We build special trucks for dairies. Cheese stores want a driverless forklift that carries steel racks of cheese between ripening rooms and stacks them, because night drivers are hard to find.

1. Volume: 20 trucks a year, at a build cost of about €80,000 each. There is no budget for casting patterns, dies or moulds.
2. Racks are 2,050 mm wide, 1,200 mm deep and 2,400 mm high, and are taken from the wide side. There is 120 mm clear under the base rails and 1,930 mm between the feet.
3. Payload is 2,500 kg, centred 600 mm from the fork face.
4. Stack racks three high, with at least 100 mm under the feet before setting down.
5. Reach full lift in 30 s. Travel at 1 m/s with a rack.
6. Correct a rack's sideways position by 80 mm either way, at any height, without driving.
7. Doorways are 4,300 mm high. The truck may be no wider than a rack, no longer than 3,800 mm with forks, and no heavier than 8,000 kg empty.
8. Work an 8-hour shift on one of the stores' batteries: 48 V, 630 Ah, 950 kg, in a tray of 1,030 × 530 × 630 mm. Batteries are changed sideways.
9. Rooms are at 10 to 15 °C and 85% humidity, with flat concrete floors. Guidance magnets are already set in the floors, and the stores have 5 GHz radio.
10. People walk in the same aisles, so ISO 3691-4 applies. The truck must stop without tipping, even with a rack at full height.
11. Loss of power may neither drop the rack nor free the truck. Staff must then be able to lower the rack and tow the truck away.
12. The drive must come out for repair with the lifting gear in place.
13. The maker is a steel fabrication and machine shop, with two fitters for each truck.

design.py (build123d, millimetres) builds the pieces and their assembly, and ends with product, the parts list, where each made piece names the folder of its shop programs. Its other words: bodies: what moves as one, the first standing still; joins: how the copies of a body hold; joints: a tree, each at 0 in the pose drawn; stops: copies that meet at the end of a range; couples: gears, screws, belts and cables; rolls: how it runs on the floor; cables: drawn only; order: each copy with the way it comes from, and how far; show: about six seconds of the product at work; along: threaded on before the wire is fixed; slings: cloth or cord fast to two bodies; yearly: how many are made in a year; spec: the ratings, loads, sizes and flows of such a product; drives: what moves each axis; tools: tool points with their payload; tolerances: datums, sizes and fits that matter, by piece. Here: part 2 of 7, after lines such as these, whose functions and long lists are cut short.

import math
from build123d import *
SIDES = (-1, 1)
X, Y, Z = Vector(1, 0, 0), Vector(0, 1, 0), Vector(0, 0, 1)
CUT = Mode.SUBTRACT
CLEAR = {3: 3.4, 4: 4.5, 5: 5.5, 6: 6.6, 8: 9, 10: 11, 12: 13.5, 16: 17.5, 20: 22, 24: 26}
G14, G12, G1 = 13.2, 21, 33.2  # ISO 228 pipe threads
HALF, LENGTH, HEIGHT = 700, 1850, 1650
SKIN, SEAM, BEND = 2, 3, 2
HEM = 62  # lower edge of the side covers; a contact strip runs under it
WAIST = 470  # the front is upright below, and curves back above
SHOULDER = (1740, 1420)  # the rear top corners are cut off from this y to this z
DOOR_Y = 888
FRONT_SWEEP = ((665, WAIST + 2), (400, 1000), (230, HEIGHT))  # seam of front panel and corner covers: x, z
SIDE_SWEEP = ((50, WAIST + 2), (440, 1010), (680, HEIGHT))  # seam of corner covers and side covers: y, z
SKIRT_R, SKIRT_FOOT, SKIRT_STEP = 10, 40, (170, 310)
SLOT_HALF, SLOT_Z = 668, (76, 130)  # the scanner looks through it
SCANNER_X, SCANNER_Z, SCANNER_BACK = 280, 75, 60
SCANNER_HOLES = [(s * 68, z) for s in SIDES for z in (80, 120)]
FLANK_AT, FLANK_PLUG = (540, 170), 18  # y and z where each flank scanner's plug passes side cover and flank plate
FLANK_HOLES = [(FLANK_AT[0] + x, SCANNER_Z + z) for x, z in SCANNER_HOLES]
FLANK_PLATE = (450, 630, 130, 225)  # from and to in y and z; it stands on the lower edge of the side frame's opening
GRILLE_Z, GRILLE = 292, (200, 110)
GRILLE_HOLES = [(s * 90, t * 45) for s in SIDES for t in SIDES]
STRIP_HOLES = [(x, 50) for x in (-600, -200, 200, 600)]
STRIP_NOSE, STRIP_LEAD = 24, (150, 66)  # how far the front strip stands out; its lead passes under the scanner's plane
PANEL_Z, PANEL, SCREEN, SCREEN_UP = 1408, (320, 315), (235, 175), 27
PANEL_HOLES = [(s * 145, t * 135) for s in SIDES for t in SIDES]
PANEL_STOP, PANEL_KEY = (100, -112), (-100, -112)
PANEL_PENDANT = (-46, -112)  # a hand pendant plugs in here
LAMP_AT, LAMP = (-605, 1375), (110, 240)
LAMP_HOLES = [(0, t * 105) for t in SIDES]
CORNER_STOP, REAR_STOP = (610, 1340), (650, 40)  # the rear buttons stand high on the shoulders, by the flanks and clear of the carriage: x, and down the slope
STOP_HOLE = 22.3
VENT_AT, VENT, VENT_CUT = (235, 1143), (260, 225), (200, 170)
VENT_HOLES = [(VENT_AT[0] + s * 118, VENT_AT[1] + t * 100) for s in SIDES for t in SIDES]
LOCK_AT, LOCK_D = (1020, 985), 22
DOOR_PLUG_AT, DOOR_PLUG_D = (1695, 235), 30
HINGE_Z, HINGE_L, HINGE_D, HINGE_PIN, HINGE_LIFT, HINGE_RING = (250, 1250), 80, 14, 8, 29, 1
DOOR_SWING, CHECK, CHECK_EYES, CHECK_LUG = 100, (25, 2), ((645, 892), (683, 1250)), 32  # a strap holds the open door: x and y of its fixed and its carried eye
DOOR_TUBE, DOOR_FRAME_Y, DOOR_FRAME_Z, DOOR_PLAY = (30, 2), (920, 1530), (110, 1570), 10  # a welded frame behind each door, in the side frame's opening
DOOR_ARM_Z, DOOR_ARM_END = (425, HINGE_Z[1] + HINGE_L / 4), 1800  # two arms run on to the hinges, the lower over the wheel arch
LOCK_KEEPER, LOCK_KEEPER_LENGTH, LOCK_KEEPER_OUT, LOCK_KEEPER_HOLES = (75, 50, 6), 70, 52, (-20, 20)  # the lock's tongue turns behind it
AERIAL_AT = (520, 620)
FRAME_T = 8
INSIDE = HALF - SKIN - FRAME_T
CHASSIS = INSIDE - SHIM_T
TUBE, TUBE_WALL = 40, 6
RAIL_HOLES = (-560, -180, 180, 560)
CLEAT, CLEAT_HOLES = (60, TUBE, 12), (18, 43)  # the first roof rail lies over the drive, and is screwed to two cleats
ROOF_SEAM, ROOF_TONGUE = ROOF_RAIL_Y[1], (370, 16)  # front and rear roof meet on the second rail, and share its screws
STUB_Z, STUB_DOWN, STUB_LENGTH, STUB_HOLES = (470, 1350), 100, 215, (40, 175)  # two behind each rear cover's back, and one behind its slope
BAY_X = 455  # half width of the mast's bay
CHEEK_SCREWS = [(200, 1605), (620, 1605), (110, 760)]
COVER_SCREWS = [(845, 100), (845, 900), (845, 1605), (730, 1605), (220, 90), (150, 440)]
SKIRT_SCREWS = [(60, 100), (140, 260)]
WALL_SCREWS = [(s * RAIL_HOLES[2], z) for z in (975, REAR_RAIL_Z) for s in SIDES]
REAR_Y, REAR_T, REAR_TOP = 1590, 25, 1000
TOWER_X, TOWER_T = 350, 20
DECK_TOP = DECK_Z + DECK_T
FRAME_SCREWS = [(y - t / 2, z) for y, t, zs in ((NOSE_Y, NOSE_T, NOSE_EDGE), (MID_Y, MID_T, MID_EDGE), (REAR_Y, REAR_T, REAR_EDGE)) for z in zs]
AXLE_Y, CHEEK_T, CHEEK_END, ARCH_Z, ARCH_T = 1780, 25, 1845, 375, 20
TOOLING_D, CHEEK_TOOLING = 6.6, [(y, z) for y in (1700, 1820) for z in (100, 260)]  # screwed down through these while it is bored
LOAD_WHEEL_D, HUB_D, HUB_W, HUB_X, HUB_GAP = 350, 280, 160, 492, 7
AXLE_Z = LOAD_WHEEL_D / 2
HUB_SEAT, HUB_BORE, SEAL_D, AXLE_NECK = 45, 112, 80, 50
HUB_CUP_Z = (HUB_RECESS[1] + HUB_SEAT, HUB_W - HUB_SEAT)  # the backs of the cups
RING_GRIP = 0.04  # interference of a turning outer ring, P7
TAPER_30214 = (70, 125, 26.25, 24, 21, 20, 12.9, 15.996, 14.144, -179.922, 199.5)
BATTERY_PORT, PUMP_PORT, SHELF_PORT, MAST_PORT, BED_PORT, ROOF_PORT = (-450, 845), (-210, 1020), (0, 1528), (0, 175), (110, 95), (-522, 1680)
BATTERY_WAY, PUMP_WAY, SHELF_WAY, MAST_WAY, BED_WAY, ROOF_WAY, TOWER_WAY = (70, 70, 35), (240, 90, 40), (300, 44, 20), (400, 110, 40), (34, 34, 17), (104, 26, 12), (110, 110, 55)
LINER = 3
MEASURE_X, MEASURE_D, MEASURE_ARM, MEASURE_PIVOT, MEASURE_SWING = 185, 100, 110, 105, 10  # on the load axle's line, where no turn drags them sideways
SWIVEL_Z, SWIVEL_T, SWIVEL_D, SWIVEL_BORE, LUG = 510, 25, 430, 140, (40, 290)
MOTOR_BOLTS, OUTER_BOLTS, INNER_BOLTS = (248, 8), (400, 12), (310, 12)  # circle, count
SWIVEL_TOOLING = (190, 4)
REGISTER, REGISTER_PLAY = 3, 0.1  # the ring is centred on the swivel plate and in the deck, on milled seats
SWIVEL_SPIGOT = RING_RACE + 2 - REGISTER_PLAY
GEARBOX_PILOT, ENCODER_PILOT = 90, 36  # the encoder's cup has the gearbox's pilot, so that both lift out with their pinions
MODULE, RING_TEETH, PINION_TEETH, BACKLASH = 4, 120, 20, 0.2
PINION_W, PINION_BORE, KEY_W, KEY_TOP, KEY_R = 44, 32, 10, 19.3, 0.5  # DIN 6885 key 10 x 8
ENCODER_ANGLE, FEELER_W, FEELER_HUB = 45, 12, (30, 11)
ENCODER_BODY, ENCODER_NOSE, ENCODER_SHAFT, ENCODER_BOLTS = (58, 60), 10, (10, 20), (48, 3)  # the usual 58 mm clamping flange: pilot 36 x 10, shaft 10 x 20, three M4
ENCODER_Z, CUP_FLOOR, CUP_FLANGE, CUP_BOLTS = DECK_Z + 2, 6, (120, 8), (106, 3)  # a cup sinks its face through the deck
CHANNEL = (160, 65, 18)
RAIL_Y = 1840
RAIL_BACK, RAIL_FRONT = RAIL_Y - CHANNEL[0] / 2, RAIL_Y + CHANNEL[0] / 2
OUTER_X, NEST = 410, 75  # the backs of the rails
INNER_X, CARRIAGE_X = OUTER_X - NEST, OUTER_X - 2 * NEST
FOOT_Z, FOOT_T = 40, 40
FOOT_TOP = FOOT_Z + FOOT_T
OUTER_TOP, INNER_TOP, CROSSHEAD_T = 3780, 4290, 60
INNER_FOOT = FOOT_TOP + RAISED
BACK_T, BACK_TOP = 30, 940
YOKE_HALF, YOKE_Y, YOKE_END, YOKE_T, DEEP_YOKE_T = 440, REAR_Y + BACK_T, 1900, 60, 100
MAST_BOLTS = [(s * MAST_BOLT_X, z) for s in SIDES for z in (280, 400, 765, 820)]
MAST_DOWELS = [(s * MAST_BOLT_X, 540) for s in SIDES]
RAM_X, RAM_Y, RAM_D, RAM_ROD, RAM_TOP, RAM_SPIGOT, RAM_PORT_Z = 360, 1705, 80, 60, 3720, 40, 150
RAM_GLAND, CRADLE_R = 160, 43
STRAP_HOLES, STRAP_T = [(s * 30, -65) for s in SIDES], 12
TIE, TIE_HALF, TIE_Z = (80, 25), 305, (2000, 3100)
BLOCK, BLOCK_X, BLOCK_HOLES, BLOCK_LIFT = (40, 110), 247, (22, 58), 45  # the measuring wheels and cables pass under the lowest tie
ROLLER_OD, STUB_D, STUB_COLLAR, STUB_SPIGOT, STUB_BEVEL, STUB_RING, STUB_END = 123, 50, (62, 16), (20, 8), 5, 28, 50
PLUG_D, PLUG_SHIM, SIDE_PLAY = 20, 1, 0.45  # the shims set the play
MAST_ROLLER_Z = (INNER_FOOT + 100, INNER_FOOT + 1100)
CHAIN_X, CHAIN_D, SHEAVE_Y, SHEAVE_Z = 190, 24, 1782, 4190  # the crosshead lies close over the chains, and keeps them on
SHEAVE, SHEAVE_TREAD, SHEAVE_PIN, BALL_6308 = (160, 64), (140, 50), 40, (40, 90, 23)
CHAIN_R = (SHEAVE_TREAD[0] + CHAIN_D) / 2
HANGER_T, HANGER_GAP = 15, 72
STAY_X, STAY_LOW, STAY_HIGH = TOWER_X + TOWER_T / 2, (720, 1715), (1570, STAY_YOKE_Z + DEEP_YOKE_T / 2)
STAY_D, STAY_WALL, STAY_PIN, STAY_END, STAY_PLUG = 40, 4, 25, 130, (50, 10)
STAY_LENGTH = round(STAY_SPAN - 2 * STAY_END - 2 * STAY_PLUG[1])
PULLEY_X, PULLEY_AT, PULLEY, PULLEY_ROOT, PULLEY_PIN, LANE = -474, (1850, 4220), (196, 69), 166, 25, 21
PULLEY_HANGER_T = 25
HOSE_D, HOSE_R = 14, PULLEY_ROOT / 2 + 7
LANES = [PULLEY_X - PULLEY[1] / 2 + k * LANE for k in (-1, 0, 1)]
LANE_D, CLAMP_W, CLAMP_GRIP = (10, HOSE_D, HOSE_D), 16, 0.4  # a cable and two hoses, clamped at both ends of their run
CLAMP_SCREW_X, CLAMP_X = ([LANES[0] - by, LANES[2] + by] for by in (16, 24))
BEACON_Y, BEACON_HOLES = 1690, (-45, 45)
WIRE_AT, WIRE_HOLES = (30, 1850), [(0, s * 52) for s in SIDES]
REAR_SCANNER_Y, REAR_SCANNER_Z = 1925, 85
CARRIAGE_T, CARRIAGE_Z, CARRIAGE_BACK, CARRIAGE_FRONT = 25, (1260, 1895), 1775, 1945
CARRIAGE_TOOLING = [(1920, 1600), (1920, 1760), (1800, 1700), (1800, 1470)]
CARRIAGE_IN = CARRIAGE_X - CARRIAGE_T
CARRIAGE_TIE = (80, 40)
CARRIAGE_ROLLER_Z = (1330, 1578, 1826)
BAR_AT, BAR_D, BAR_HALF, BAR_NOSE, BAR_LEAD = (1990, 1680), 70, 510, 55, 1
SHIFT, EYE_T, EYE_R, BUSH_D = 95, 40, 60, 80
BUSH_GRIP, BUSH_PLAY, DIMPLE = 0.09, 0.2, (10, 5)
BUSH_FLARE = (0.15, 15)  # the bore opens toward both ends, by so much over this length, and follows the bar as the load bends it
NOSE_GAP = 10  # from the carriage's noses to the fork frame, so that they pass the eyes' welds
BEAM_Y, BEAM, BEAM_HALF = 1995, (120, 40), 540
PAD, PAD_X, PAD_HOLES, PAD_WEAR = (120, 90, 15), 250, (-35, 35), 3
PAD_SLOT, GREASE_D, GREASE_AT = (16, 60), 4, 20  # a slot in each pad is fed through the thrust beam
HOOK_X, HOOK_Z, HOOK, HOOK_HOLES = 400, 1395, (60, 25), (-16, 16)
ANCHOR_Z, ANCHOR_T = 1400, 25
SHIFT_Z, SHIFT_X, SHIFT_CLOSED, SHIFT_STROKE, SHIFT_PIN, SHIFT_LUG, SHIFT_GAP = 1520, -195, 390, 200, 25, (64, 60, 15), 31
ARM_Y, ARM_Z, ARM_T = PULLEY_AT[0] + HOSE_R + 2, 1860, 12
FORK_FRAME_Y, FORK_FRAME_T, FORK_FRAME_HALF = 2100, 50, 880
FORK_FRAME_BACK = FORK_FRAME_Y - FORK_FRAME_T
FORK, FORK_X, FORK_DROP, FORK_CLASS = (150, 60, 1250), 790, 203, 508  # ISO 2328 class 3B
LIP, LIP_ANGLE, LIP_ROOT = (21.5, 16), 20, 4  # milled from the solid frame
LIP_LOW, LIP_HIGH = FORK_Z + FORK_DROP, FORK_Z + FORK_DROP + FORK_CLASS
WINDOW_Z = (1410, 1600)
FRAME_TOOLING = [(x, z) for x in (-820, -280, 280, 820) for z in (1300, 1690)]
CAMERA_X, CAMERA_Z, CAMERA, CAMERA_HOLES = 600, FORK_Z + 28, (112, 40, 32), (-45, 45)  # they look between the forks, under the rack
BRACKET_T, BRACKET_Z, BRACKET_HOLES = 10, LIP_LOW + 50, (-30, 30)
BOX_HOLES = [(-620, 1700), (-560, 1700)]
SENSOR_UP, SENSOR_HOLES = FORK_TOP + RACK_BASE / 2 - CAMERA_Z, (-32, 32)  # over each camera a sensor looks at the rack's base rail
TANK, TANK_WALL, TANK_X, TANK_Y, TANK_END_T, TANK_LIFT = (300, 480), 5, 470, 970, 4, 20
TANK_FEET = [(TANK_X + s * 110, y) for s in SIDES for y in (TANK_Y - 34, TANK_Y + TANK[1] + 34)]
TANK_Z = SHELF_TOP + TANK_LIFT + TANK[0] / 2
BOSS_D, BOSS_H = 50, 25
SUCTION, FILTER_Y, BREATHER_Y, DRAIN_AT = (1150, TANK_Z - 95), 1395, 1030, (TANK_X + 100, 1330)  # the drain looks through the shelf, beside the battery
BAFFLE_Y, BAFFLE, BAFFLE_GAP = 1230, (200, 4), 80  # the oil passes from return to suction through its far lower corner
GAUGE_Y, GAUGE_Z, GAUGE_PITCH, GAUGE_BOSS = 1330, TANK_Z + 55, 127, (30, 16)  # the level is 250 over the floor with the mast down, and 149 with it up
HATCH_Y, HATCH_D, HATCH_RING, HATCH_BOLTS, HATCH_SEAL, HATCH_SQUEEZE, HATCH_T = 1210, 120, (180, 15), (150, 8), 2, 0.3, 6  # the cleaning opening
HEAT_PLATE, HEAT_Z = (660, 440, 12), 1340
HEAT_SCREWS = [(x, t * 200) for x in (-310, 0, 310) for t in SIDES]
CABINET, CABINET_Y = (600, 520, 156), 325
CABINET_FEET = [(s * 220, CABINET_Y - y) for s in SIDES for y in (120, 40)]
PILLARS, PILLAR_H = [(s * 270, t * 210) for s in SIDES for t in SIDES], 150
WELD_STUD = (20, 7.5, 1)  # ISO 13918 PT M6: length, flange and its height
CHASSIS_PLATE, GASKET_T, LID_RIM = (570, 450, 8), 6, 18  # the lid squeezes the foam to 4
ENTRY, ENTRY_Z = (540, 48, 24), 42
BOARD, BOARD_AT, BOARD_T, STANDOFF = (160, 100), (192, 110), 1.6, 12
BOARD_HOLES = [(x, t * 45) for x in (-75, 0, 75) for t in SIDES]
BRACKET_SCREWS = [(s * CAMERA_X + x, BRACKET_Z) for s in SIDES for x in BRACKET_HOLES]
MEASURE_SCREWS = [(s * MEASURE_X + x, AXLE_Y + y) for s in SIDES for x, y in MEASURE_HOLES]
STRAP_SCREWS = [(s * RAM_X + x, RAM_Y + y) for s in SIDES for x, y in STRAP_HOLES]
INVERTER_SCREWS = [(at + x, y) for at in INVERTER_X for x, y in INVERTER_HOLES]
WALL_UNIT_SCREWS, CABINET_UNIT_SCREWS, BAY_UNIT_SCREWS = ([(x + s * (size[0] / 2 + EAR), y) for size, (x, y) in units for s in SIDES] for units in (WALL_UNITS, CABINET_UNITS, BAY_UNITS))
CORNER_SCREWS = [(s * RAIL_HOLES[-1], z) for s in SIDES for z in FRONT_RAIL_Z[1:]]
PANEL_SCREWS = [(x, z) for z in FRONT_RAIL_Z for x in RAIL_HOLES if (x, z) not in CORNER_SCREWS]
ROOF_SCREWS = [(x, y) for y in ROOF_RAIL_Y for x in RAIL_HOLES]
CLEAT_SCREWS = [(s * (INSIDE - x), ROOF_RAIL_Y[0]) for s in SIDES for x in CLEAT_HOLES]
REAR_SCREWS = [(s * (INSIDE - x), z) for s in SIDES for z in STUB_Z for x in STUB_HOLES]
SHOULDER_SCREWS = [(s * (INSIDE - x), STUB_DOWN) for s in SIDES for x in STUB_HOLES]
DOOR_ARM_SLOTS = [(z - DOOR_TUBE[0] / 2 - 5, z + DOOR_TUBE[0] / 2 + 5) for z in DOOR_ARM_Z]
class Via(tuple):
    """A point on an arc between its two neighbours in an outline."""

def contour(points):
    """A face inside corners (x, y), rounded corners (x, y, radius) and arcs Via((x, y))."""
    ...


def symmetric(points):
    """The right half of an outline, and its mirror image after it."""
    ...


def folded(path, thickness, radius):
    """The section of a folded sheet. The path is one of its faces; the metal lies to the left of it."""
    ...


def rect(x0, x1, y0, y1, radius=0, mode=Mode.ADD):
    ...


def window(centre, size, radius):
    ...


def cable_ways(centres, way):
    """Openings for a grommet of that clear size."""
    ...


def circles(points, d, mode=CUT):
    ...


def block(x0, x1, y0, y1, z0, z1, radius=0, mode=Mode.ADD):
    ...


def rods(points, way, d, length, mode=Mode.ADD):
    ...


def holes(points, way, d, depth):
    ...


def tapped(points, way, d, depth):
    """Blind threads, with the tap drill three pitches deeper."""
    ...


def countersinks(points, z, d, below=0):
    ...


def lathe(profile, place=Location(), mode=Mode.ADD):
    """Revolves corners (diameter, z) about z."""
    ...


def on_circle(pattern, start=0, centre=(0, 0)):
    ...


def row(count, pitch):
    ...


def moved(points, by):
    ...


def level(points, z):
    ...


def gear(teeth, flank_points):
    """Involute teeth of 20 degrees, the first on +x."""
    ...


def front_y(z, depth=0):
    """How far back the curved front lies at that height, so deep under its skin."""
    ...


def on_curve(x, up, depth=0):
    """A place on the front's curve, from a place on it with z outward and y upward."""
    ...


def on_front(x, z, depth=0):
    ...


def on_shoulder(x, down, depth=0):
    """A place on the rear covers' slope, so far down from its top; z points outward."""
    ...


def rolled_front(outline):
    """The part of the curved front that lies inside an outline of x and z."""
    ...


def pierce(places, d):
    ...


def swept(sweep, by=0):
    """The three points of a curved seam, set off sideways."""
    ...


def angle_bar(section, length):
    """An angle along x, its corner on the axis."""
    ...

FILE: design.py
def make_load_axle():
    """z is the hub's. The nut on the M50 x 1.5 end clamps spacer, cones and sleeve against the inner cheek; a dog screw in the dimple keeps it from turning."""
    seat, land, neck = TAPER_30214[0] - 0.02, SEAL_D - 0.04, AXLE_NECK - 0.04
    shoulder, end, cheek = HUB_W - HUB_SEAT + TAPER_30214[2], HUB_W + HUB_GAP + CHEEK_T, -HUB_GAP - CHEEK_T
    with BuildPart() as axle:
        lathe([(0, cheek - 15), (neck - 3, cheek - 15), (neck, cheek - 13.5), (neck, 2 - HUB_GAP), (seat - 2, 2 - HUB_GAP), (seat, 3 - HUB_GAP), (seat, shoulder), (land - 2, shoulder),
               (land, shoulder + 1), (land, end - 1), (land - 2, end), (0, end)])
        holes([(0, SEAL_D / 2, end - CHEEK_T / 2)], -Y, *DIMPLE)
    return axle.part


def make_axle_spacer():
    bore, length = TAPER_30214[0] + 0.05, HUB_GAP + HUB_CUP_Z[0] - TAPER_30214[2]
    with BuildPart() as spacer:
        lathe([(bore + 1, 0), (SEAL_D, 0), (SEAL_D, length - 1), (SEAL_D - 2, length), (bore + 1, length), (bore, length - 0.5), (bore, 0.5)])
    return spacer.part


CONE_BACK = TAPER_30214[2] - TAPER_30214[3]  # from a cup's back to its cone


def make_bearing_sleeve():
    """Stands between the cones, and is faced to suit for 0.05 of end play. Its collar centres it in the hub until the axle is in."""
    bore, length, collar = TAPER_30214[0] + 0.2, HUB_CUP_Z[1] - HUB_CUP_Z[0] + 2 * CONE_BACK, HUB_BORE - 2
    with BuildPart() as sleeve:
        lathe([(bore + 3, 0), (SEAL_D, 0), (SEAL_D, 5), (collar, 5), (collar, length - 5), (SEAL_D, length - 5), (SEAL_D, length), (bore + 3, length), (bore, length - 1.5), (bore, 1.5)])
    return sleeve.part


# ================================================================ steering
def make_swivel_plate():
    r, half = SWIVEL_D / 2, LUG[0] / 2
    root = -math.sqrt(r * r - half * half)
    with BuildPart() as plate:
        with BuildSketch():
            add(contour([(half, root), Via((0, r)), (-half, root), (-half, -LUG[1], 5), (half, -LUG[1], 5)]))
            circles([(0, 0)], SWIVEL_BORE)  # centres gearbox and motor on each other
            circles(on_circle(MOTOR_BOLTS, 22.5) + on_circle(OUTER_BOLTS, 15), CLEAR[12])
            circles(on_circle(SWIVEL_TOOLING), TOOLING_D)
        extrude(amount=SWIVEL_T)
        lathe([(SWIVEL_SPIGOT, SWIVEL_T - REGISTER), (3 * LUG[1], SWIVEL_T - REGISTER), (3 * LUG[1], SWIVEL_T), (SWIVEL_SPIGOT, SWIVEL_T)], mode=CUT)  # the ring's seat
    return plate.part


def make_steering_pinion():
    with BuildPart() as pinion:
        with BuildSketch():
            add(gear(PINION_TEETH, 5))
            circles([(0, 0)], PINION_BORE)
            rect(0, KEY_TOP, -KEY_W / 2, KEY_W / 2, KEY_R, CUT)
        extrude(amount=PINION_W)
    return pinion.part


def make_pinion_washer():
    with BuildPart() as washer:
        with BuildSketch():
            Circle(24)
            circles([(0, 0)], CLEAR[12])
        extrude(amount=5)
    return washer.part


def make_encoder_pinion():
    d, height = FEELER_HUB
    with BuildPart() as pinion:
        with BuildSketch():
            add(gear(PINION_TEETH, 5))
        extrude(amount=FEELER_W)
        rods([(0, 0, 0)], -Z, d, height)
        holes([(0, 0, -height)], Z, 10, height + FEELER_W)
        holes([(d / 2, 0, -height / 2)], -X, 5, d / 2)
    return pinion.part


def make_encoder_cup():
    """z = 0 lies on the deck."""
    (flange, t), d, pocket, seat = CUP_FLANGE, GEARBOX_PILOT - 0.04, ENCODER_BODY[0] + 6, ENCODER_Z - DECK_TOP
    low = seat - CUP_FLOOR
    with BuildPart() as cup:
        lathe([(ENCODER_PILOT, low), (d - 2, low), (d, low + 1), (d, 0), (flange, 0), (flange, t - 1), (flange - 2, t), (pocket + 2, t), (pocket, t - 1), (pocket, seat), (ENCODER_PILOT + 1, seat), (ENCODER_PILOT, seat - 0.5)])
        holes(level(on_circle(CUP_BOLTS, 60), 0), Z, CLEAR[6], t)
        holes(level(on_circle(ENCODER_BOLTS, 60), low), Z, CLEAR[4], CUP_FLOOR)
    return cup.part


# ================================================================ outer mast
def channel(length):
    """A mast channel along x, its back on z = 0."""
    width, height, wall = CHANNEL
    block(0, length, -width / 2, width / 2, 0, height)
    block(0, length, wall - width / 2, width / 2 - wall, wall, height, mode=CUT)


def make_outer_rail():
    with BuildPart() as rail:
        channel(OUTER_TOP - FOOT_TOP)
    return rail.part


def make_mast_foot():
    with BuildPart() as plate:
        with BuildSketch():
            add(contour(symmetric([(YOKE_HALF - 8, REAR_Y), (YOKE_HALF - 8, RAIL_FRONT + 15, 15), (110, RAIL_FRONT + 15, 20), (80, REAR_SCANNER_Y + 115, 30)])))
            circles([(s * RAM_X, RAM_Y) for s in SIDES], RAM_SPIGOT + 0.5)
            for s in SIDES:
                window((s * MEASURE_X, AXLE_Y + 10), (130, 150), 25)
        extrude(amount=FOOT_T)
        tapped(level(moved(WIRE_HOLES, WIRE_AT) + MEASURE_SCREWS, FOOT_T), -Z, 6, 14)
        for s in SIDES:
            holes([(s * (YOKE_HALF - 8), RAM_Y, FOOT_T / 2)], -s * X, 12, YOKE_HALF - 8 - RAM_X)
    return plate.part


def make_mast_back():
    with BuildPart() as plate:
        with BuildSketch():
            rect(-YOKE_HALF + 16, YOKE_HALF - 16, FOOT_TOP, BACK_TOP)
            window((0, 470), (380, 700), 60)
            window(MAST_PORT, (MAST_WAY[0] + 30, MAST_WAY[1] + 30), 40)  # clears the bulkhead's grommet
            circles(MAST_BOLTS, CLEAR[20])
            circles(MAST_DOWELS, 16.5)  # the mast hangs on the dowels while its bolts go in
        extrude(amount=BACK_T)
    return plate.part


def yoke_outline(middle=()):
    """A yoke reaches round the rams to the backs of both rails."""
    return contour(symmetric([*middle, (OUTER_X, RAM_Y - CRADLE_R, CRADLE_R), (OUTER_X, YOKE_END), (YOKE_HALF, YOKE_END, 15), (YOKE_HALF, YOKE_Y, 30)]))


def make_low_yoke():
    with BuildPart() as yoke:
        extrude(yoke_outline(), YOKE_T)
    return yoke.part


def make_waist_yoke():
    with BuildPart() as yoke:
        extrude(yoke_outline(), DEEP_YOKE_T)
    return yoke.part


def make_anchor_yoke():
    ledge = RAIL_BACK - TIE[1] - 7
    with BuildPart() as yoke:
        extrude(yoke_outline([(CHAIN_X + 60, ledge, 20), (CHAIN_X + 110, RAM_Y - CRADLE_R, 20)]), YOKE_T)
        holes([(s * CHAIN_X, SHEAVE_Y - CHAIN_R, 0) for s in SIDES], Z, CLEAR[24], YOKE_T)
    return yoke.part


def beacon_threads(side, thickness):
    tapped([(side * YOKE_HALF, BEACON_Y + 20 + y, thickness / 2) for y in BEACON_HOLES], -side * X, 6, 14)


def make_stay_yoke():
    with BuildPart() as yoke:
        extrude(yoke_outline(), DEEP_YOKE_T)
        tapped(level(STRAP_SCREWS, DEEP_YOKE_T), -Z, 8, 18)
        beacon_threads(1, DEEP_YOKE_T)
    return yoke.part


def make_top_yoke():
    with BuildPart() as yoke:
        extrude(yoke_outline(), YOKE_T)
        for s in SIDES:
            beacon_threads(s, YOKE_T)
    return yoke.part


def make_ram_strap():
    with BuildPart() as strap:
        with BuildSketch():
            rect(-52, 52, -80, 52, 14)
            circles([(0, 0)], RAM_D + 0.6)
            circles(STRAP_HOLES, CLEAR[8])
        extrude(amount=STRAP_T)
    return strap.part


def make_stay_lug():
    r, reach, root = 28, YOKE_Y - STAY_HIGH[0], DEEP_YOKE_T / 2 - 8
    with BuildPart() as lug:
        with BuildSketch():
            add(contour([(reach, root), (0, r), Via((-r, 0)), (0, -r), (reach, -root)]))
            circles([(0, 0)], STAY_PIN + 0.2)
        extrude(amount=TOWER_T)
    return lug.part


def make_stay_tube():
    with BuildPart() as tube:
        with BuildSketch():
            Circle(STAY_D / 2)
            Circle(STAY_D / 2 - STAY_WALL, mode=CUT)
        extrude(amount=STAY_LENGTH)
    return tube.part


def make_stay_plug():
    """z = 0 lies on the tube's end."""
    length, collar = STAY_PLUG
    spigot = STAY_D - 2 * STAY_WALL - 0.4
    with BuildPart() as plug:
        lathe([(24, collar - length), (spigot - 2, collar - length), (spigot, collar - length + 1), (spigot, 0), (STAY_D, 0), (STAY_D, collar - 1), (STAY_D - 2, collar), (24, collar)])
    return plug.part


def make_scanner_plate():
    with BuildPart() as plate:
        with BuildSketch():
            add(contour(symmetric([(82, FOOT_TOP), (82, REAR_SCANNER_Z + 135, 8)])))
            circles(moved(SCANNER_HOLES, (0, REAR_SCANNER_Z)), 6)
        extrude(amount=ARM_T)
    return plate.part


def hose_seats(y):
    for x, d in zip(LANES, LANE_D):
        circles([(x, y)], d - CLAMP_GRIP)


def hose_arm(root, y, half):
    with BuildPart() as arm:
        with BuildSketch():
            add(contour([(root, y - half), (root, y + half), (CLAMP_X[0], y + half, 5), (CLAMP_X[0], y), (CLAMP_X[1] + 3, y, 2), (CLAMP_X[1] + 3, y - half)]))
            hose_seats(y)
        extrude(amount=ARM_T)
        tapped([(x, y, ARM_T / 2) for x in CLAMP_SCREW_X], Y, 6, 11)
    return arm.part


def make_hose_clamp():
    with BuildPart() as clamp:
        with BuildSketch():
            add(contour([(CLAMP_X[0], 0), (CLAMP_X[0], -CLAMP_W, 2), (CLAMP_X[1], -CLAMP_W, 2), (CLAMP_X[1], 0)]))
            hose_seats(0)
        extrude(amount=ARM_T)
        holes([(x, 0, ARM_T / 2) for x in CLAMP_SCREW_X], -Y, CLEAR[6], CLAMP_W)
    return clamp.part


def make_mast_hose_arm():
    return hose_arm(-YOKE_HALF, PULLEY_AT[0] - HOSE_R, 25)


# ================================================================ inner mast
def make_inner_rail():
    with BuildPart() as rail:
        channel(INNER_TOP - INNER_FOOT)
        holes([(z - INNER_FOOT, 0, 0) for z in MAST_ROLLER_Z], Z, STUB_SPIGOT[0], STUB_SPIGOT[1] + 1)  # blind: the carriage's plugs run on the other face
    return rail.part


def flat_bar(half, section):
    block(-half, half, -section[0] / 2, section[0] / 2, 0, section[1])


def make_inner_tie():
    with BuildPart() as tie:
        flat_bar(TIE_HALF, TIE)
    return tie.part


def make_stop_tie():
    with BuildPart() as tie:
        flat_bar(TIE_HALF, TIE)
        holes([(s * BLOCK_X, z - TIE[0] / 2, 0) for s in SIDES for z in BLOCK_HOLES], Z, 12, TIE[1])
    return tie.part


def make_stop_block():
    side, length = BLOCK
    with BuildPart() as stop:
        block(0, length, -side / 2, side / 2, 0, side)
        holes([(x, 0, 0) for x in BLOCK_HOLES], Z, CLEAR[12], side)
    return stop.part


def make_crosshead():
    back, front, half = RAM_Y - 38, RAIL_FRONT + 12, RAM_X + 38
    ear = PULLEY_AT[0]
    with BuildPart() as plate:
        with BuildSketch():
            add(contour([(half, back, 35), (half, front, 35), (-half, front), (PULLEY_X + 0.5, ear + 60, 10), (PULLEY_X + 0.5, ear - 60, 10), (-half, ear - 80, 20), (-half, back, 35)]))
            window((0, 1800), (230, 150), 30)
            circles([(s * RAM_X, RAM_Y) for s in SIDES], CLEAR[20])
        extrude(amount=CROSSHEAD_T)
    return plate.part


def hanger(drop, bore, thickness, r, set_screw=0):
    with BuildPart() as plate:
        with BuildSketch():
            add(contour([(r, drop), (-r, drop), (-r, 0), Via((0, -r)), (r, 0)]))
            circles([(0, 0)], bore)
        extrude(amount=thickness)
        if set_screw:
            holes([(r, 0, thickness / 2)], -X, set_screw, r)
    return plate.part


def make_sheave_hanger():
    return hanger(INNER_TOP - SHEAVE_Z, SHEAVE_PIN, HANGER_T, 45, set_screw=8)


def make_pulley_hanger():
    return hanger(INNER_TOP - PULLEY_AT[1], 20, PULLEY_HANGER_T, 40)


def make_roller_stub():
    """z = 0 lies on the rail or plate, and the collar is bevelled for its weld; the groove takes a DIN 471 circlip."""
    collar, seat = STUB_COLLAR
    spigot, long, journal, groove = STUB_SPIGOT[0] - 0.2, STUB_SPIGOT[1], STUB_D - 0.01, seat + STUB_RING
    with BuildPart() as stub:
        lathe([(0, -long), (spigot - 2, -long), (spigot, 1 - long), (spigot, 0), (collar - 2 * STUB_BEVEL, 0), (collar, STUB_BEVEL), (collar, seat), (journal, seat), (journal, groove), (47, groove),
               (47, groove + 2.15), (journal, groove + 2.15), (journal, STUB_END - 1), (journal - 2, STUB_END), (0, STUB_END)])
        holes([(0, 0, STUB_END)], -Z, PLUG_D, 16)
    return stub.part


def make_thrust_plug():
    """Bears on the channel's web."""
    head, shank = NEST - CHANNEL[2] - STUB_END - PLUG_SHIM - SIDE_PLAY, PLUG_D + 0.04
    with BuildPart() as plug:
        lathe([(0, -12), (shank - 2, -12), (shank, -11), (shank, 0), (36, 0), (36, head - 1.5), (33, head), (0, head)])
    return plug.part


def make_chain_sheave():
    (d, width), (tread, chain), (_, outside, deep) = SHEAVE, SHEAVE_TREAD, BALL_6308
    w, c, seat = width / 2, chain / 2, outside - RING_GRIP
    with BuildPart() as sheave:
        lathe([(seat + 2, -w), (d - 2, -w), (d, 1 - w), (d, -c), (tread, -c), (tread, c), (d, c), (d, w - 1), (d - 2, w), (seat + 2, w), (seat, w - 1), (seat, w - deep),
               (seat - 10, w - deep), (seat - 10, deep - w), (seat, deep - w), (seat, 1 - w)])
    return sheave.part


def make_sheave_pin():
    """z = 0 lies under the head; the groove takes a DIN 471 circlip."""
    d, grip = SHEAVE_PIN - 0.02, HANGER_GAP + 2 * HANGER_T + 0.3
    with BuildPart() as pin:
        lathe([(0, -6), (48, -6), (50, -5), (50, 0), (d, 0), (d, grip), (37.5, grip), (37.5, grip + 1.85), (d, grip + 1.85), (d, grip + 6), (d - 2, grip + 7), (0, grip + 7)])
    return pin.part


def make_hose_pulley():
    d, width = PULLEY
    grooves = [p for k in (-1, 0, 1) for z in [width / 2 + k * LANE] for p in ((d, z - 8), (PULLEY_ROOT, z - 8), (PULLEY_ROOT, z + 8), (d, z + 8))]
    with BuildPart() as pulley:
        lathe([(PULLEY_PIN + 0.3, 0), (d, 0), *grooves, (d, width), (PULLEY_PIN + 0.3, width)])
    return pulley.part


# ================================================================ carriage and fork frame
def make_carriage_side():
    (low, high), (y, z), r = CARRIAGE_Z, BAR_AT, BAR_NOSE
    with BuildPart() as plate:
        with BuildSketch():
            add(contour([(CARRIAGE_BACK, low), (BEAM_Y, low), (BEAM_Y, low + BEAM[0]), (CARRIAGE_FRONT, low + BEAM[0] + 60, 20), (CARRIAGE_FRONT, z - r - 30, 20), (y + 10, z - r), Via((FORK_FRAME_BACK - NOSE_GAP, z)), (y + 10, z + r),
                         (CARRIAGE_FRONT + 15, z + r, 12), (CARRIAGE_FRONT + 15, high, 10), (CARRIAGE_BACK, high)]))
            circles([BAR_AT], BAR_D)
            circles([(RAIL_Y, z) for z in CARRIAGE_ROLLER_Z], STUB_SPIGOT[0])
            circles(CARRIAGE_TOOLING, TOOLING_D)
        extrude(amount=CARRIAGE_T)
        lathe([(0, -BAR_LEAD), (BAR_D, -BAR_LEAD), (BAR_D + 2 * BAR_LEAD, 0), (0, 0)], Pos(y, z, CARRIAGE_T), CUT)
        holes([(y, z + r + 5, CARRIAGE_T / 2)], -Y, 12, r)
    return plate.part


def make_carriage_tie():
    with BuildPart() as tie:
        flat_bar(CARRIAGE_IN, CARRIAGE_TIE)
    return tie.part


def make_anchor_plate():
    with BuildPart() as plate:
        with BuildSketch():
            rect(-CARRIAGE_IN, CARRIAGE_IN, RAIL_Y - 25, CARRIAGE_FRONT)
            circles([(s * CHAIN_X, SHEAVE_Y + CHAIN_R) for s in SIDES], CLEAR[24])
        extrude(amount=ANCHOR_T)
        tapped([(*WIRE_AT, 0)], Z, 6, 14)
    return plate.part


def make_thrust_beam():
    with BuildPart() as beam:
        flat_bar(BEAM_HALF, BEAM)
        tapped([(s * PAD_X + x, 0, BEAM[1]) for s in SIDES for x in PAD_HOLES], -Z, 8, 18)
        nipples = [(s * PAD_X, BEAM[0] / 2, BEAM[1] / 2) for s in SIDES]
        tapped(nipples, -Y, 6, 8)
        holes(nipples, -Y, GREASE_D, BEAM[0] / 2 - GREASE_AT)
        holes([(s * PAD_X, GREASE_AT, BEAM[1]) for s in SIDES], -Z, GREASE_D + 1, BEAM[1] / 2 + 3)
    return beam.part


def make_wear_pad():
    points = [(x, 0) for x in PAD_HOLES]
    with BuildPart() as pad:
        with BuildSketch():
            RectangleRounded(PAD[0], PAD[1], 8)
            circles(points, CLEAR[8])
            window((0, 0), PAD_SLOT, PAD_SLOT[0] / 2)
        extrude(amount=PAD[2])
        countersinks(points, PAD[2], 8, PAD_WEAR)
    return pad.part


def make_guide_bar():
    with BuildPart() as bar:
        rods([(-BAR_HALF, 0, 0)], X, BAR_D - 0.04, 2 * BAR_HALF)
        holes([(s * (CARRIAGE_X - CARRIAGE_T / 2), 0, BAR_D / 2) for s in SIDES], -Z, *DIMPLE)  # the set screws' dogs locate it
    return bar.part


def make_cylinder_lug():
    width, reach, thickness = SHIFT_LUG
    return hanger(reach, SHIFT_PIN + 0.2, thickness, width / 2)


def make_carriage_hose_arm():
    return hose_arm(-CARRIAGE_X, ARM_Y, 17)


def lip_depth(height):
    """How thick an ISO 2328 lip is, so far from the frame's edge."""
    return LIP[0] + height * math.tan(math.radians(LIP_ANGLE))


def make_fork_frame():
    """z = 0 is the face that the forks lie on."""
    with BuildPart() as plate:
        with BuildSketch(Plane.YZ):
            low, high = ([(edge, 0), (edge, LIP[0]), (edge - s * LIP[1], lip_depth(LIP[1]), LIP_ROOT), (edge - s * LIP[1], FORK_FRAME_T)] for s, edge in zip(SIDES, (LIP_LOW, LIP_HIGH)))
            add(contour(high + low[::-1]))
        extrude(amount=FORK_FRAME_HALF, both=True)
        with BuildSketch():
            for x0, x1 in ((-780, -335), (-220, 220), (335, 780)):
                rect(x0, x1, *WINDOW_Z, 30)
            circles(FRAME_TOOLING, TOOLING_D, Mode.ADD)
        extrude(amount=FORK_FRAME_T, mode=CUT)
        tapped(level(BOX_HOLES, FORK_FRAME_T), -Z, 6, 14)
        tapped(level(BRACKET_SCREWS, 0), Z, 8, 18)
        tapped([(s * FORK_X, LIP_HIGH, LIP[0] / 2) for s in SIDES], -Y, 12, 19)  # the forks' lock screws
    return plate.part


def make_camera_bracket():
    """Hangs from the fork frame's face; the camera's middle is the origin."""
    half, up = CAMERA[0] / 2, BRACKET_Z - CAMERA_Z
    with BuildPart() as bracket:
        with BuildSketch():
            rect(-half, half, -CAMERA[1] / 2, up + 20, 6)
            circles([(x, up) for x in BRACKET_HOLES], CLEAR[8])
            circles([(x, 0) for x in CAMERA_HOLES] + [(x, SENSOR_UP) for x in SENSOR_HOLES], 6)
            circles([(0, 0), (0, SENSOR_UP)], 18)  # the plugs of camera and load sensor
        extrude(amount=BRACKET_T)
    return bracket.part


def make_frame_eye():
    reach = FORK_FRAME_BACK - BAR_AT[0]
    with BuildPart() as eye:
        with BuildSketch():
            add(contour([(reach, EYE_R), (0, EYE_R), Via((-EYE_R, 0)), (0, -EYE_R), (reach, -EYE_R - 15)]))
            circles([(0, 0)], BUSH_D)
        extrude(amount=EYE_T)
        holes([(0, EYE_R, EYE_T / 2)], -Y, 6, EYE_R)  # grease nipple
    return eye.part


def make_eye_bush():
    bore, d = BAR_D + BUSH_PLAY, BUSH_D + BUSH_GRIP
    mouth, taper = bore + BUSH_FLARE[0], BUSH_FLARE[1]
    with BuildPart() as bush:
        lathe([(mouth + 1, 0), (d - 2, 0), (d, 1), (d, EYE_T), (mouth + 1, EYE_T), (mouth, EYE_T - 0.5), (bore, EYE_T - taper), (bore, taper), (mouth, 0.5)])
        holes([(0, d / 2, EYE_T / 2)], -Y, 4, d / 2)
    return bush.part


def make_hook_block():
    """Reaches over the thrust beam; its plate hooks behind it, so that the fork frame can't swing out."""
    reach = FORK_FRAME_BACK - BEAM_Y + 1
    with BuildPart() as stub:
        block(-HOOK[0] / 2, HOOK[0] / 2, -HOOK[1] / 2, HOOK[1] / 2, 0, reach)
        tapped([(x, 0, reach) for x in HOOK_HOLES], -Z, 10, 22)
    return stub.part


def make_hook_plate():
    with BuildPart() as plate:
        with BuildSketch():
            rect(-HOOK[0] / 2 - 4, HOOK[0] / 2 + 4, -48, 18, 4)
            circles([(x, 0) for x in HOOK_HOLES], CLEAR[10])
        extrude(amount=ARM_T)
    return plate.part


# ================================================================ hydraulic unit
def make_tank_body():
    """A length of square tube along x."""
    side, length = TANK
    with BuildPart() as body:
        with BuildSketch(Plane.YZ):
            RectangleRounded(side, side, 2 * TANK_WALL)
            RectangleRounded(side - 2 * TANK_WALL, side - 2 * TANK_WALL, TANK_WALL, mode=CUT)
        extrude(amount=length)
        holes([(y - TANK_Y, 0, side / 2) for y in (FILTER_Y, BREATHER_Y)], -Z, 36, TANK_WALL)
        holes([(HATCH_Y - TANK_Y, 0, side / 2)], -Z, HATCH_D, TANK_WALL)
        holes([(SUCTION[0] - TANK_Y, side / 2, SUCTION[1] - TANK_Z)], -Y, 36, TANK_WALL)
        holes([(DRAIN_AT[1] - TANK_Y, TANK_X - DRAIN_AT[0], -side / 2)], Z, 36, TANK_WALL)
        holes([(GAUGE_Y - TANK_Y, -side / 2, GAUGE_Z - TANK_Z + z) for z in row(2, GAUGE_PITCH)], Y, 14, TANK_WALL)
    return body.part


def make_tank_end():
    """Closes the tube, and is folded out as a foot."""
    with BuildPart() as end:
        with BuildSketch(Plane.YZ):
            add(folded([(0, TANK_LIFT + TANK[0] + 8), (0, 0), (54, 0)], TANK_END_T, TANK_END_T))
        extrude(amount=TANK[0] / 2 + 8, both=True)
        holes([(x - TANK_X, TANK_Y - y, 0) for x, y in TANK_FEET[::2]], Z, CLEAR[8], TANK_END_T)
    return end.part


def make_tank_boss():
    with BuildPart() as boss:  # G1
        lathe([(G1, 0), (BOSS_D, 0), (BOSS_D, BOSS_H), (G1, BOSS_H)])
    return boss.part


def make_gauge_boss():
    d, height = GAUGE_BOSS
    with BuildPart() as boss:  # M12
        lathe([(12, 0), (d, 0), (d, height), (12, height)])
    return boss.part


def make_tank_baffle():
    """Stands on the tank's floor; a small corner lets the suction side drain."""
    (height, t), half = BAFFLE, TANK[0] / 2 - TANK_WALL
    with BuildPart() as baffle:
        with BuildSketch():
            add(contour([(-half, 12), (12 - half, 0), (half - BAFFLE_GAP, 0), (half, BAFFLE_GAP), (half, height), (-half, height)]))
        extrude(amount=t)
    return baffle.part


def hatch_disc(bore, screw, thickness):
    with BuildPart() as disc:
        with BuildSketch():
            Circle(HATCH_RING[0] / 2)
            if bore:
                circles([(0, 0)], bore)
            circles(on_circle(HATCH_BOLTS, 22.5), screw)
        extrude(amount=thickness)
    return disc.part


def make_hatch_ring():
    """Welded on inside and out, so that the tank's roof closes its threads."""
    return hatch_disc(HATCH_D + 6, 8, HATCH_RING[1])


def make_hatch_gasket():
    return hatch_disc(HATCH_D + 6, CLEAR[8], HATCH_SEAL)


def make_hatch_cover():
    return hatch_disc(0, CLEAR[8], HATCH_T)


# ================================================================ electrics
def make_heat_plate():
    with BuildPart() as plate:
        with BuildSketch():
            RectangleRounded(*HEAT_PLATE[:2], 10)
            circles(HEAT_SCREWS, CLEAR[8])
            circles(INVERTER_SCREWS, 6)
        extrude(amount=HEAT_PLATE[2])
    return plate.part


def make_cabinet():
    """Back, floor and roof in one; two sides are welded in, tight all round."""
    width, height, depth = CABINET
    with BuildPart() as box:
        with BuildSketch(Plane.YZ):
            add(folded([(-height / 2, depth), (-height / 2, 0), (height / 2, 0), (height / 2, depth)], SKIN, BEND))
        extrude(amount=width / 2, both=True)
        holes([(x, -height / 2, CABINET_Y - y) for x, y in CABINET_FEET], Y, CLEAR[8], SKIN)
        with BuildSketch(Plane.XZ.offset(-height / 2)):
            with Locations((0, ENTRY_Z)):
                SlotOverall(ENTRY[0] + 2 * LINER, ENTRY[1] + 2 * LINER)
        extrude(amount=SKIN, mode=CUT)
    return box.part


def make_cabinet_side():
    half, depth = CABINET[1] / 2 - SKIN, CABINET[2]
    with BuildPart() as side:
        with BuildSketch():
            add(contour(symmetric([(half, SKIN, BEND), (half, depth)])))
        extrude(amount=SKIN)
    return side.part


def make_cabinet_lid():
    """Its four edges are folded up. The corners stay open: the gasket seals on the flat inside them."""
    width, height = (side + 3 * SKIN + 4 for side in CABINET[:2])
    with BuildPart() as lid:
        for plane, across, along in ((Plane.XZ, width, height), (Plane.YZ, height, width)):
            section = folded([(-across / 2, LID_RIM), (-across / 2, 0), (across / 2, 0), (across / 2, LID_RIM)], SKIN, BEND)
            extrude(Location(plane) * section, along / 2 - SKIN - BEND, both=True)
        holes(level(PILLARS, 0), Z, CLEAR[6], SKIN)
    return lid.part


def make_cabinet_gasket():
    with BuildPart() as gasket:
        with BuildSketch():
            RectangleRounded(CABINET[0] + 2, CABINET[1] + 2, 3)
            RectangleRounded(CABINET[0] - 24, CABINET[1] - 24, 5, mode=CUT)
        extrude(amount=GASKET_T)
    return gasket.part

def make_mounting_plate():
    with BuildPart() as plate:
        with BuildSketch():
            RectangleRounded(*CHASSIS_PLATE[:2], 8)
            circles(PILLARS, WELD_STUD[1] + 0.5)  # they clear the studs' flanges
            circles(CABINET_UNIT_SCREWS, 6)
            circles(moved(BOARD_HOLES, BOARD_AT), 3)
        extrude(amount=CHASSIS_PLATE[2])
    return plate.part


def make_driver_board():
    with BuildPart() as board:
        with BuildSketch():
            Rectangle(*BOARD)
            circles(BOARD_HOLES, 3.2)
        extrude(amount=BOARD_T)
    return board.part


# ================================================================ cover frame and covers
def make_right_side_frame():
    top, mid, end = HEIGHT - SKIN, 1100, DOOR_ARM_END + DOOR_PLAY
    (front, rear), (low, high) = ((a - DOOR_PLAY, b + DOOR_PLAY) for a, b in (DOOR_FRAME_Y, DOOR_FRAME_Z))
    slots = [p for z0, z1 in DOOR_ARM_SLOTS for p in ((rear, z0, 5), (end, z0, 5), (end, z1, 5), (rear, z1, 5))]
    with BuildPart() as frame:
        with BuildSketch():
            add(contour([(14, HEM), (LENGTH, HEM), (LENGTH, SHOULDER[1]), (SHOULDER[0], top), (front_y(top, SKIN), top), Via((front_y(mid, SKIN), mid)), (SKIN, WAIST), (14, WAIST)]))
            add(contour([(270, 130, 50), (810, 130, 50), (810, 1550, 30), (730, 1550, 30), (520, 960, 200), (270, 600, 100)]), mode=CUT)
            add(contour([(150, 1310, 30), (500, 1310, 30), (580, 1560, 30), (190, 1560, 30)]), mode=CUT)
            add(contour([(front, low, 10), (rear, low, 10), *slots, (rear, high, 10), (front, high, 10)]), mode=CUT)  # takes the door's frame; the battery passes
            window(VENT_AT, VENT_CUT, 6)
            circles([(AXLE_Y, AXLE_Z)], SEAL_D + 10)
            circles([DOOR_PLUG_AT], DOOR_PLUG_D + 10)
            circles(CHEEK_SCREWS + COVER_SCREWS + SKIRT_SCREWS + VENT_HOLES, 6)
            circles(FRAME_SCREWS, CLEAR[8])
        extrude(amount=FRAME_T)
        countersinks(FRAME_SCREWS, FRAME_T, 8)
    return frame.part


def make_flank_plate():
    """Lies flush in the side frame's opening, and carries the flank scanner."""
    with BuildPart() as plate:
        with BuildSketch():
            rect(*FLANK_PLATE)
            circles(FLANK_HOLES, 6)
            circles([FLANK_AT], FLANK_PLUG)
        extrude(amount=FRAME_T)
    return plate.part


def make_left_side_frame():
    with BuildPart() as frame:
        add(mirror(make_right_side_frame(), Plane.XY.offset(FRAME_T / 2), mode=Mode.PRIVATE))
    return frame.part


def frame_tube(x0, x1, screws):
    """A square tube along x with its tapped face on z = 0."""
    with BuildPart() as tube:
        with BuildSketch(Plane.YZ.offset(x0)):
            with Locations((0, -TUBE / 2)):
                RectangleRounded(TUBE, TUBE, 1.5 * TUBE_WALL)
                RectangleRounded(TUBE - 2 * TUBE_WALL, TUBE - 2 * TUBE_WALL, TUBE_WALL / 2, mode=CUT)
        extrude(amount=x1 - x0)
        holes([(x, 0, 0) for x in screws], -Z, 6, TUBE_WALL)
    return tube.part


def make_cross_rail():
    return frame_tube(-INSIDE, INSIDE, RAIL_HOLES)


def make_roof_rail():
    """Its screws drop through the upper wall and clamp the lower."""
    points = [(x, 0) for x, _ in CLEAT_SCREWS]
    with BuildPart() as rail:
        add(frame_tube(SEAM - INSIDE, INSIDE - SEAM, RAIL_HOLES))
        holes(level(points, 0), -Z, 15, TUBE_WALL)
        holes(level(points, -TUBE), Z, CLEAR[8], TUBE_WALL)
    return rail.part


def make_rail_cleat():
    """Welded to a side frame at x = 0; the rail lies on z = 0."""
    length, width, t = CLEAT
    with BuildPart() as cleat:
        block(0, length, -width / 2, width / 2, -t, 0)
        holes([(x, 0, 0) for x in CLEAT_HOLES], -Z, 8, t)
    return cleat.part


def make_rear_stub():
    return frame_tube(0, STUB_LENGTH, STUB_HOLES)


def make_front_panel():
    centre = on_front(0, PANEL_Z)
    with BuildPart() as panel:
        add(rolled_front(symmetric(swept(FRONT_SWEEP))))
        pierce([on_front(x, z) for x, z in PANEL_SCREWS] + [centre * on_curve(*p) for p in PANEL_HOLES], CLEAR[6])
        pierce([centre * on_curve(*p) for p in (PANEL_STOP, PANEL_KEY, PANEL_PENDANT)], STOP_HOLE)
        with BuildSketch(Plane(centre)):
            with Locations((0, SCREEN_UP)):
                RectangleRounded(SCREEN[0] + 14, SCREEN[1] + 14, 5)
        extrude(amount=10, both=True, mode=CUT)
    return panel.part


def corner_front(side):
    outline = [*swept(FRONT_SWEEP, SEAM), (HALF, HEIGHT), (HALF, FRONT_SWEEP[0][1])]
    add(rolled_front([type(p)((side * p[0], p[1])) for p in outline]))
    pierce([on_front(x, z) for x, z in CORNER_SCREWS if x * side > 0], CLEAR[6])


def make_left_corner_front():
    centre = on_front(*LAMP_AT)
    with BuildPart() as cheek:
        corner_front(-1)
        pierce([centre * on_curve(*p) for p in LAMP_HOLES], CLEAR[6])
        pierce([centre], 30)
    return cheek.part


def make_right_corner_front():
    with BuildPart() as cheek:
        corner_front(1)
        pierce([on_front(*CORNER_STOP)], STOP_HOLE)
    return cheek.part


def make_corner_side():
    low, mid = SIDE_SWEEP[0][1], 1100
    with BuildPart() as cheek:
        with BuildSketch():
            add(contour([*swept(SIDE_SWEEP), (front_y(HEIGHT, SKIN), HEIGHT), Via((front_y(mid, SKIN), mid)), (front_y(low, SKIN), low)]))
            window(VENT_AT, VENT_CUT, 6)
            circles(CHEEK_SCREWS + VENT_HOLES, CLEAR[6])
        extrude(amount=SKIN)
    return cheek.part


def make_side_cover():
    (y, z), nose = SKIRT_STEP, SIDE_SWEEP[0][0] + SEAM
    with BuildPart() as cover:
        with BuildSketch():
            add(contour([(y + SEAM, HEM), (y + SEAM, z + SEAM, 8), (nose, z + SEAM), *swept(SIDE_SWEEP, SEAM + 1), (DOOR_Y - SEAM, HEIGHT), (DOOR_Y - SEAM, HEM)]))
            circles(COVER_SCREWS + FLANK_HOLES, CLEAR[6])
            circles([FLANK_AT], FLANK_PLUG)
        extrude(amount=SKIN)
    return cover.part


def make_battery_door():
    tip = LENGTH + HINGE_D
    tabs = [p for z in HINGE_Z for low, high in [(z + HINGE_RING, z + HINGE_L / 2)] for p in ((LENGTH, low, 2), (tip, low, 2), (tip, high, 2), (LENGTH, high, 2))]
    with BuildPart() as door:
        with BuildSketch():
            add(contour([(DOOR_Y, HEM, 3), (LENGTH, HEM, 30), *tabs, (LENGTH, SHOULDER[1], 100), (SHOULDER[0], HEIGHT, 40), (DOOR_Y, HEIGHT, 3)]))
            circles([LOCK_AT], LOCK_D + 0.3)
            circles([DOOR_PLUG_AT], DOOR_PLUG_D)
        extrude(amount=SKIN)
    return door.part


def door_tube(length):
    """A square tube along x, from the origin, which lies on the door with its face z = 0."""
    side, wall = DOOR_TUBE
    with BuildSketch(Plane.YZ) as section:
        with Locations((0, side / 2)):
            RectangleRounded(side, side, 2 * wall)
            RectangleRounded(side - 2 * wall, side - 2 * wall, wall, mode=CUT)
    extrude(section.sketch, length, dir=X)


def make_door_post():
    with BuildPart() as post:
        door_tube(DOOR_FRAME_Z[1] - DOOR_FRAME_Z[0])
    return post.part


def make_door_stiffener():
    """Lies between the posts; the upper one takes the check strap."""
    side, start = DOOR_TUBE[0], DOOR_FRAME_Y[0] + DOOR_TUBE[0]
    with BuildPart() as rail:
        door_tube(DOOR_FRAME_Y[1] - side - start)
        holes([(CHECK_EYES[1][1] - start, -side / 2, side / 2)], Y, CLEAR[6], side)
    return rail.part


def make_door_arm():
    with BuildPart() as arm:
        door_tube(DOOR_ARM_END - DOOR_FRAME_Y[1])
    return arm.part


def make_lock_keeper():
    with BuildPart() as keeper:
        angle_bar(LOCK_KEEPER, LOCK_KEEPER_LENGTH)
        holes([(x, LOCK_KEEPER_OUT, 0) for x in LOCK_KEEPER_HOLES], Z, CLEAR[8], LOCK_KEEPER[2])
    return keeper.part


def make_check_lug():
    """Its eye is the origin; it is welded to the side frame with its end toward +x."""
    with BuildPart() as lug:
        with BuildSketch():
            add(contour([(INSIDE - CHECK_EYES[0][0], -CHECK_LUG / 2), (INSIDE - CHECK_EYES[0][0], CHECK_LUG / 2), (-15, CHECK_LUG / 2, 5), (-15, -CHECK_LUG / 2, 5)]))
            circles([(0, 0)], 6)
        extrude(amount=FRAME_T)
    return lug.part


def make_lock_tongue():
    with BuildPart() as tongue:
        with BuildSketch():
            rect(-11, 11, -50, 11, 8)
            window((0, 0), (8.2, 8.2), 0)
        extrude(amount=4)
    return tongue.part


def make_skirt():
    (y, z), (low, high) = SKIRT_STEP, SLOT_Z
    notch = [(SCANNER_X + 64, high), (SCANNER_X + 64, SCANNER_Z + 142, 8), (SCANNER_X - 64, SCANNER_Z + 142, 8), (SCANNER_X - 64, high)]
    with BuildPart() as skirt:
        with BuildSketch(Plane.XY.offset(SKIRT_FOOT)):
            add(folded([(-HALF, y), (-HALF, 0), (HALF, 0), (HALF, y)], SKIN, SKIRT_R))
        extrude(amount=WAIST - 1 - SKIRT_FOOT)
        with BuildSketch(Plane.YZ):
            rect(SIDE_SWEEP[0][0], y + 20, z, WAIST + 20, 5)
        extrude(amount=HALF, both=True, mode=CUT)
        for s in SIDES:
            block(s * (CHASSIS - SEAM), s * (HALF + SKIN), -SKIN, y + SKIN, 0, HEM, mode=CUT)  # the side strips pass under it
        with BuildSketch(Plane.XZ):
            add(contour([(-SLOT_HALF, low, 5), (SLOT_HALF, low, 5), (SLOT_HALF, high, 5), *notch, (-SLOT_HALF, high, 5)]))
            with Locations((0, GRILLE_Z)):
                RectangleRounded(GRILLE[0] - 40, GRILLE[1] - 30, 5)
            circles(moved(GRILLE_HOLES, (0, GRILLE_Z)) + STRIP_HOLES, CLEAR[6], Mode.ADD)
            circles([STRIP_LEAD], 10, Mode.ADD)
        extrude(amount=-SKIN, mode=CUT)
        for s in SIDES:
            holes([(s * HALF, *p) for p in SKIRT_SCREWS], -s * X, CLEAR[6], SKIN)
    return skirt.part


def make_sounder_grille():
    with BuildPart() as grille:
        with BuildSketch():
            RectangleRounded(*GRILLE, 6)
            with GridLocations(52, 14, 3, 5):
                SlotOverall(44, 6, mode=CUT)
            circles(GRILLE_HOLES, CLEAR[6])
        extrude(amount=SKIN)
    return grille.part


def make_front_roof():
    """Its slots are open to the rear, so that it slides off forward with the stays pinned."""
    half, (tongue, lap), (inner, outer), slot = HALF - SKIN - 0.5, ROOF_TONGUE, (TOWER_X - 3, TOWER_X + TOWER_T + 3), STAY_LOW[0] - 135
    with BuildPart() as roof:
        with BuildSketch():
            add(contour(symmetric([(half, front_y(HEIGHT, SKIN) + 1), (half, ROOF_SEAM + lap - 1), (outer, ROOF_SEAM + lap - 1, 3), (outer, slot, 3), (inner, slot, 3), (inner, ROOF_SEAM - lap - 1, 3)])))
            circles([AERIAL_AT], LOCK_D + 0.3)
            circles([(x, y) for x, y in ROOF_SCREWS if y < ROOF_SEAM or y == ROOF_SEAM and abs(x) > tongue], CLEAR[6])
        extrude(amount=SKIN)
    return roof.part


def make_roof():
    half, rear, (tongue, lap) = HALF - SKIN - 0.5, SHOULDER[0] - 2, ROOF_TONGUE
    with BuildPart() as roof:
        with BuildSketch():
            add(contour(symmetric([(tongue, ROOF_SEAM - lap, 3), (tongue, ROOF_SEAM + lap, 1), (half, ROOF_SEAM + lap), (half, rear), (BAY_X, rear), (BAY_X, REAR_Y + SKIN, 5)])))
            cable_ways([ROOF_PORT], ROOF_WAY)
            circles([(x, y) for x, y in ROOF_SCREWS if y > ROOF_SEAM or y == ROOF_SEAM and abs(x) < tongue], CLEAR[6])
        extrude(amount=SKIN)
    return roof.part


def make_rear_wall():
    with BuildPart() as wall:
        with BuildSketch():
            rect(-BAY_X + 1, BAY_X - 1, BACK_TOP + 15, HEIGHT - SKIN - 1, 3)
            circles(WALL_SCREWS, CLEAR[6])
        extrude(amount=SKIN)
    return wall.part


def make_right_rear_cover():
    """Folded over the shoulder, and along the mast's bay."""
    low, (roof_y, knee), clear = ARCH_Z + ARCH_T + 3, SHOULDER, SKIN + BEND
    with BuildPart() as cover:
        with BuildSketch(Plane.YZ.offset(BAY_X + clear + 2)):
            add(folded([(LENGTH, knee - 20), (LENGTH, knee), (roof_y + 1, HEIGHT - 1)], SKIN, BEND))
        extrude(amount=INSIDE - 1 - BAY_X - clear - 2)
        with BuildSketch(Plane.XY.offset(low)):
            add(folded([(INSIDE - 1, LENGTH), (BAY_X, LENGTH), (BAY_X, LENGTH - 20)], SKIN, BEND))
        extrude(amount=knee - 20 - low)
        with BuildSketch(Plane.YZ.offset(BAY_X)):
            add(contour([(REAR_Y + 3, low), (LENGTH - clear - 2, low), (LENGTH - clear - 2, knee), (roof_y - 3, HEIGHT - 3), (REAR_Y + 3, HEIGHT - 3)]))
        extrude(amount=SKIN)
        holes([(x, LENGTH, z) for x, z in REAR_SCREWS if x > 0], -Y, CLEAR[6], SKIN)
        pierce([on_shoulder(*p) for p in SHOULDER_SCREWS if p[0] > 0], CLEAR[6])
        pierce([on_shoulder(*REAR_STOP)], STOP_HOLE)
    return cover.part
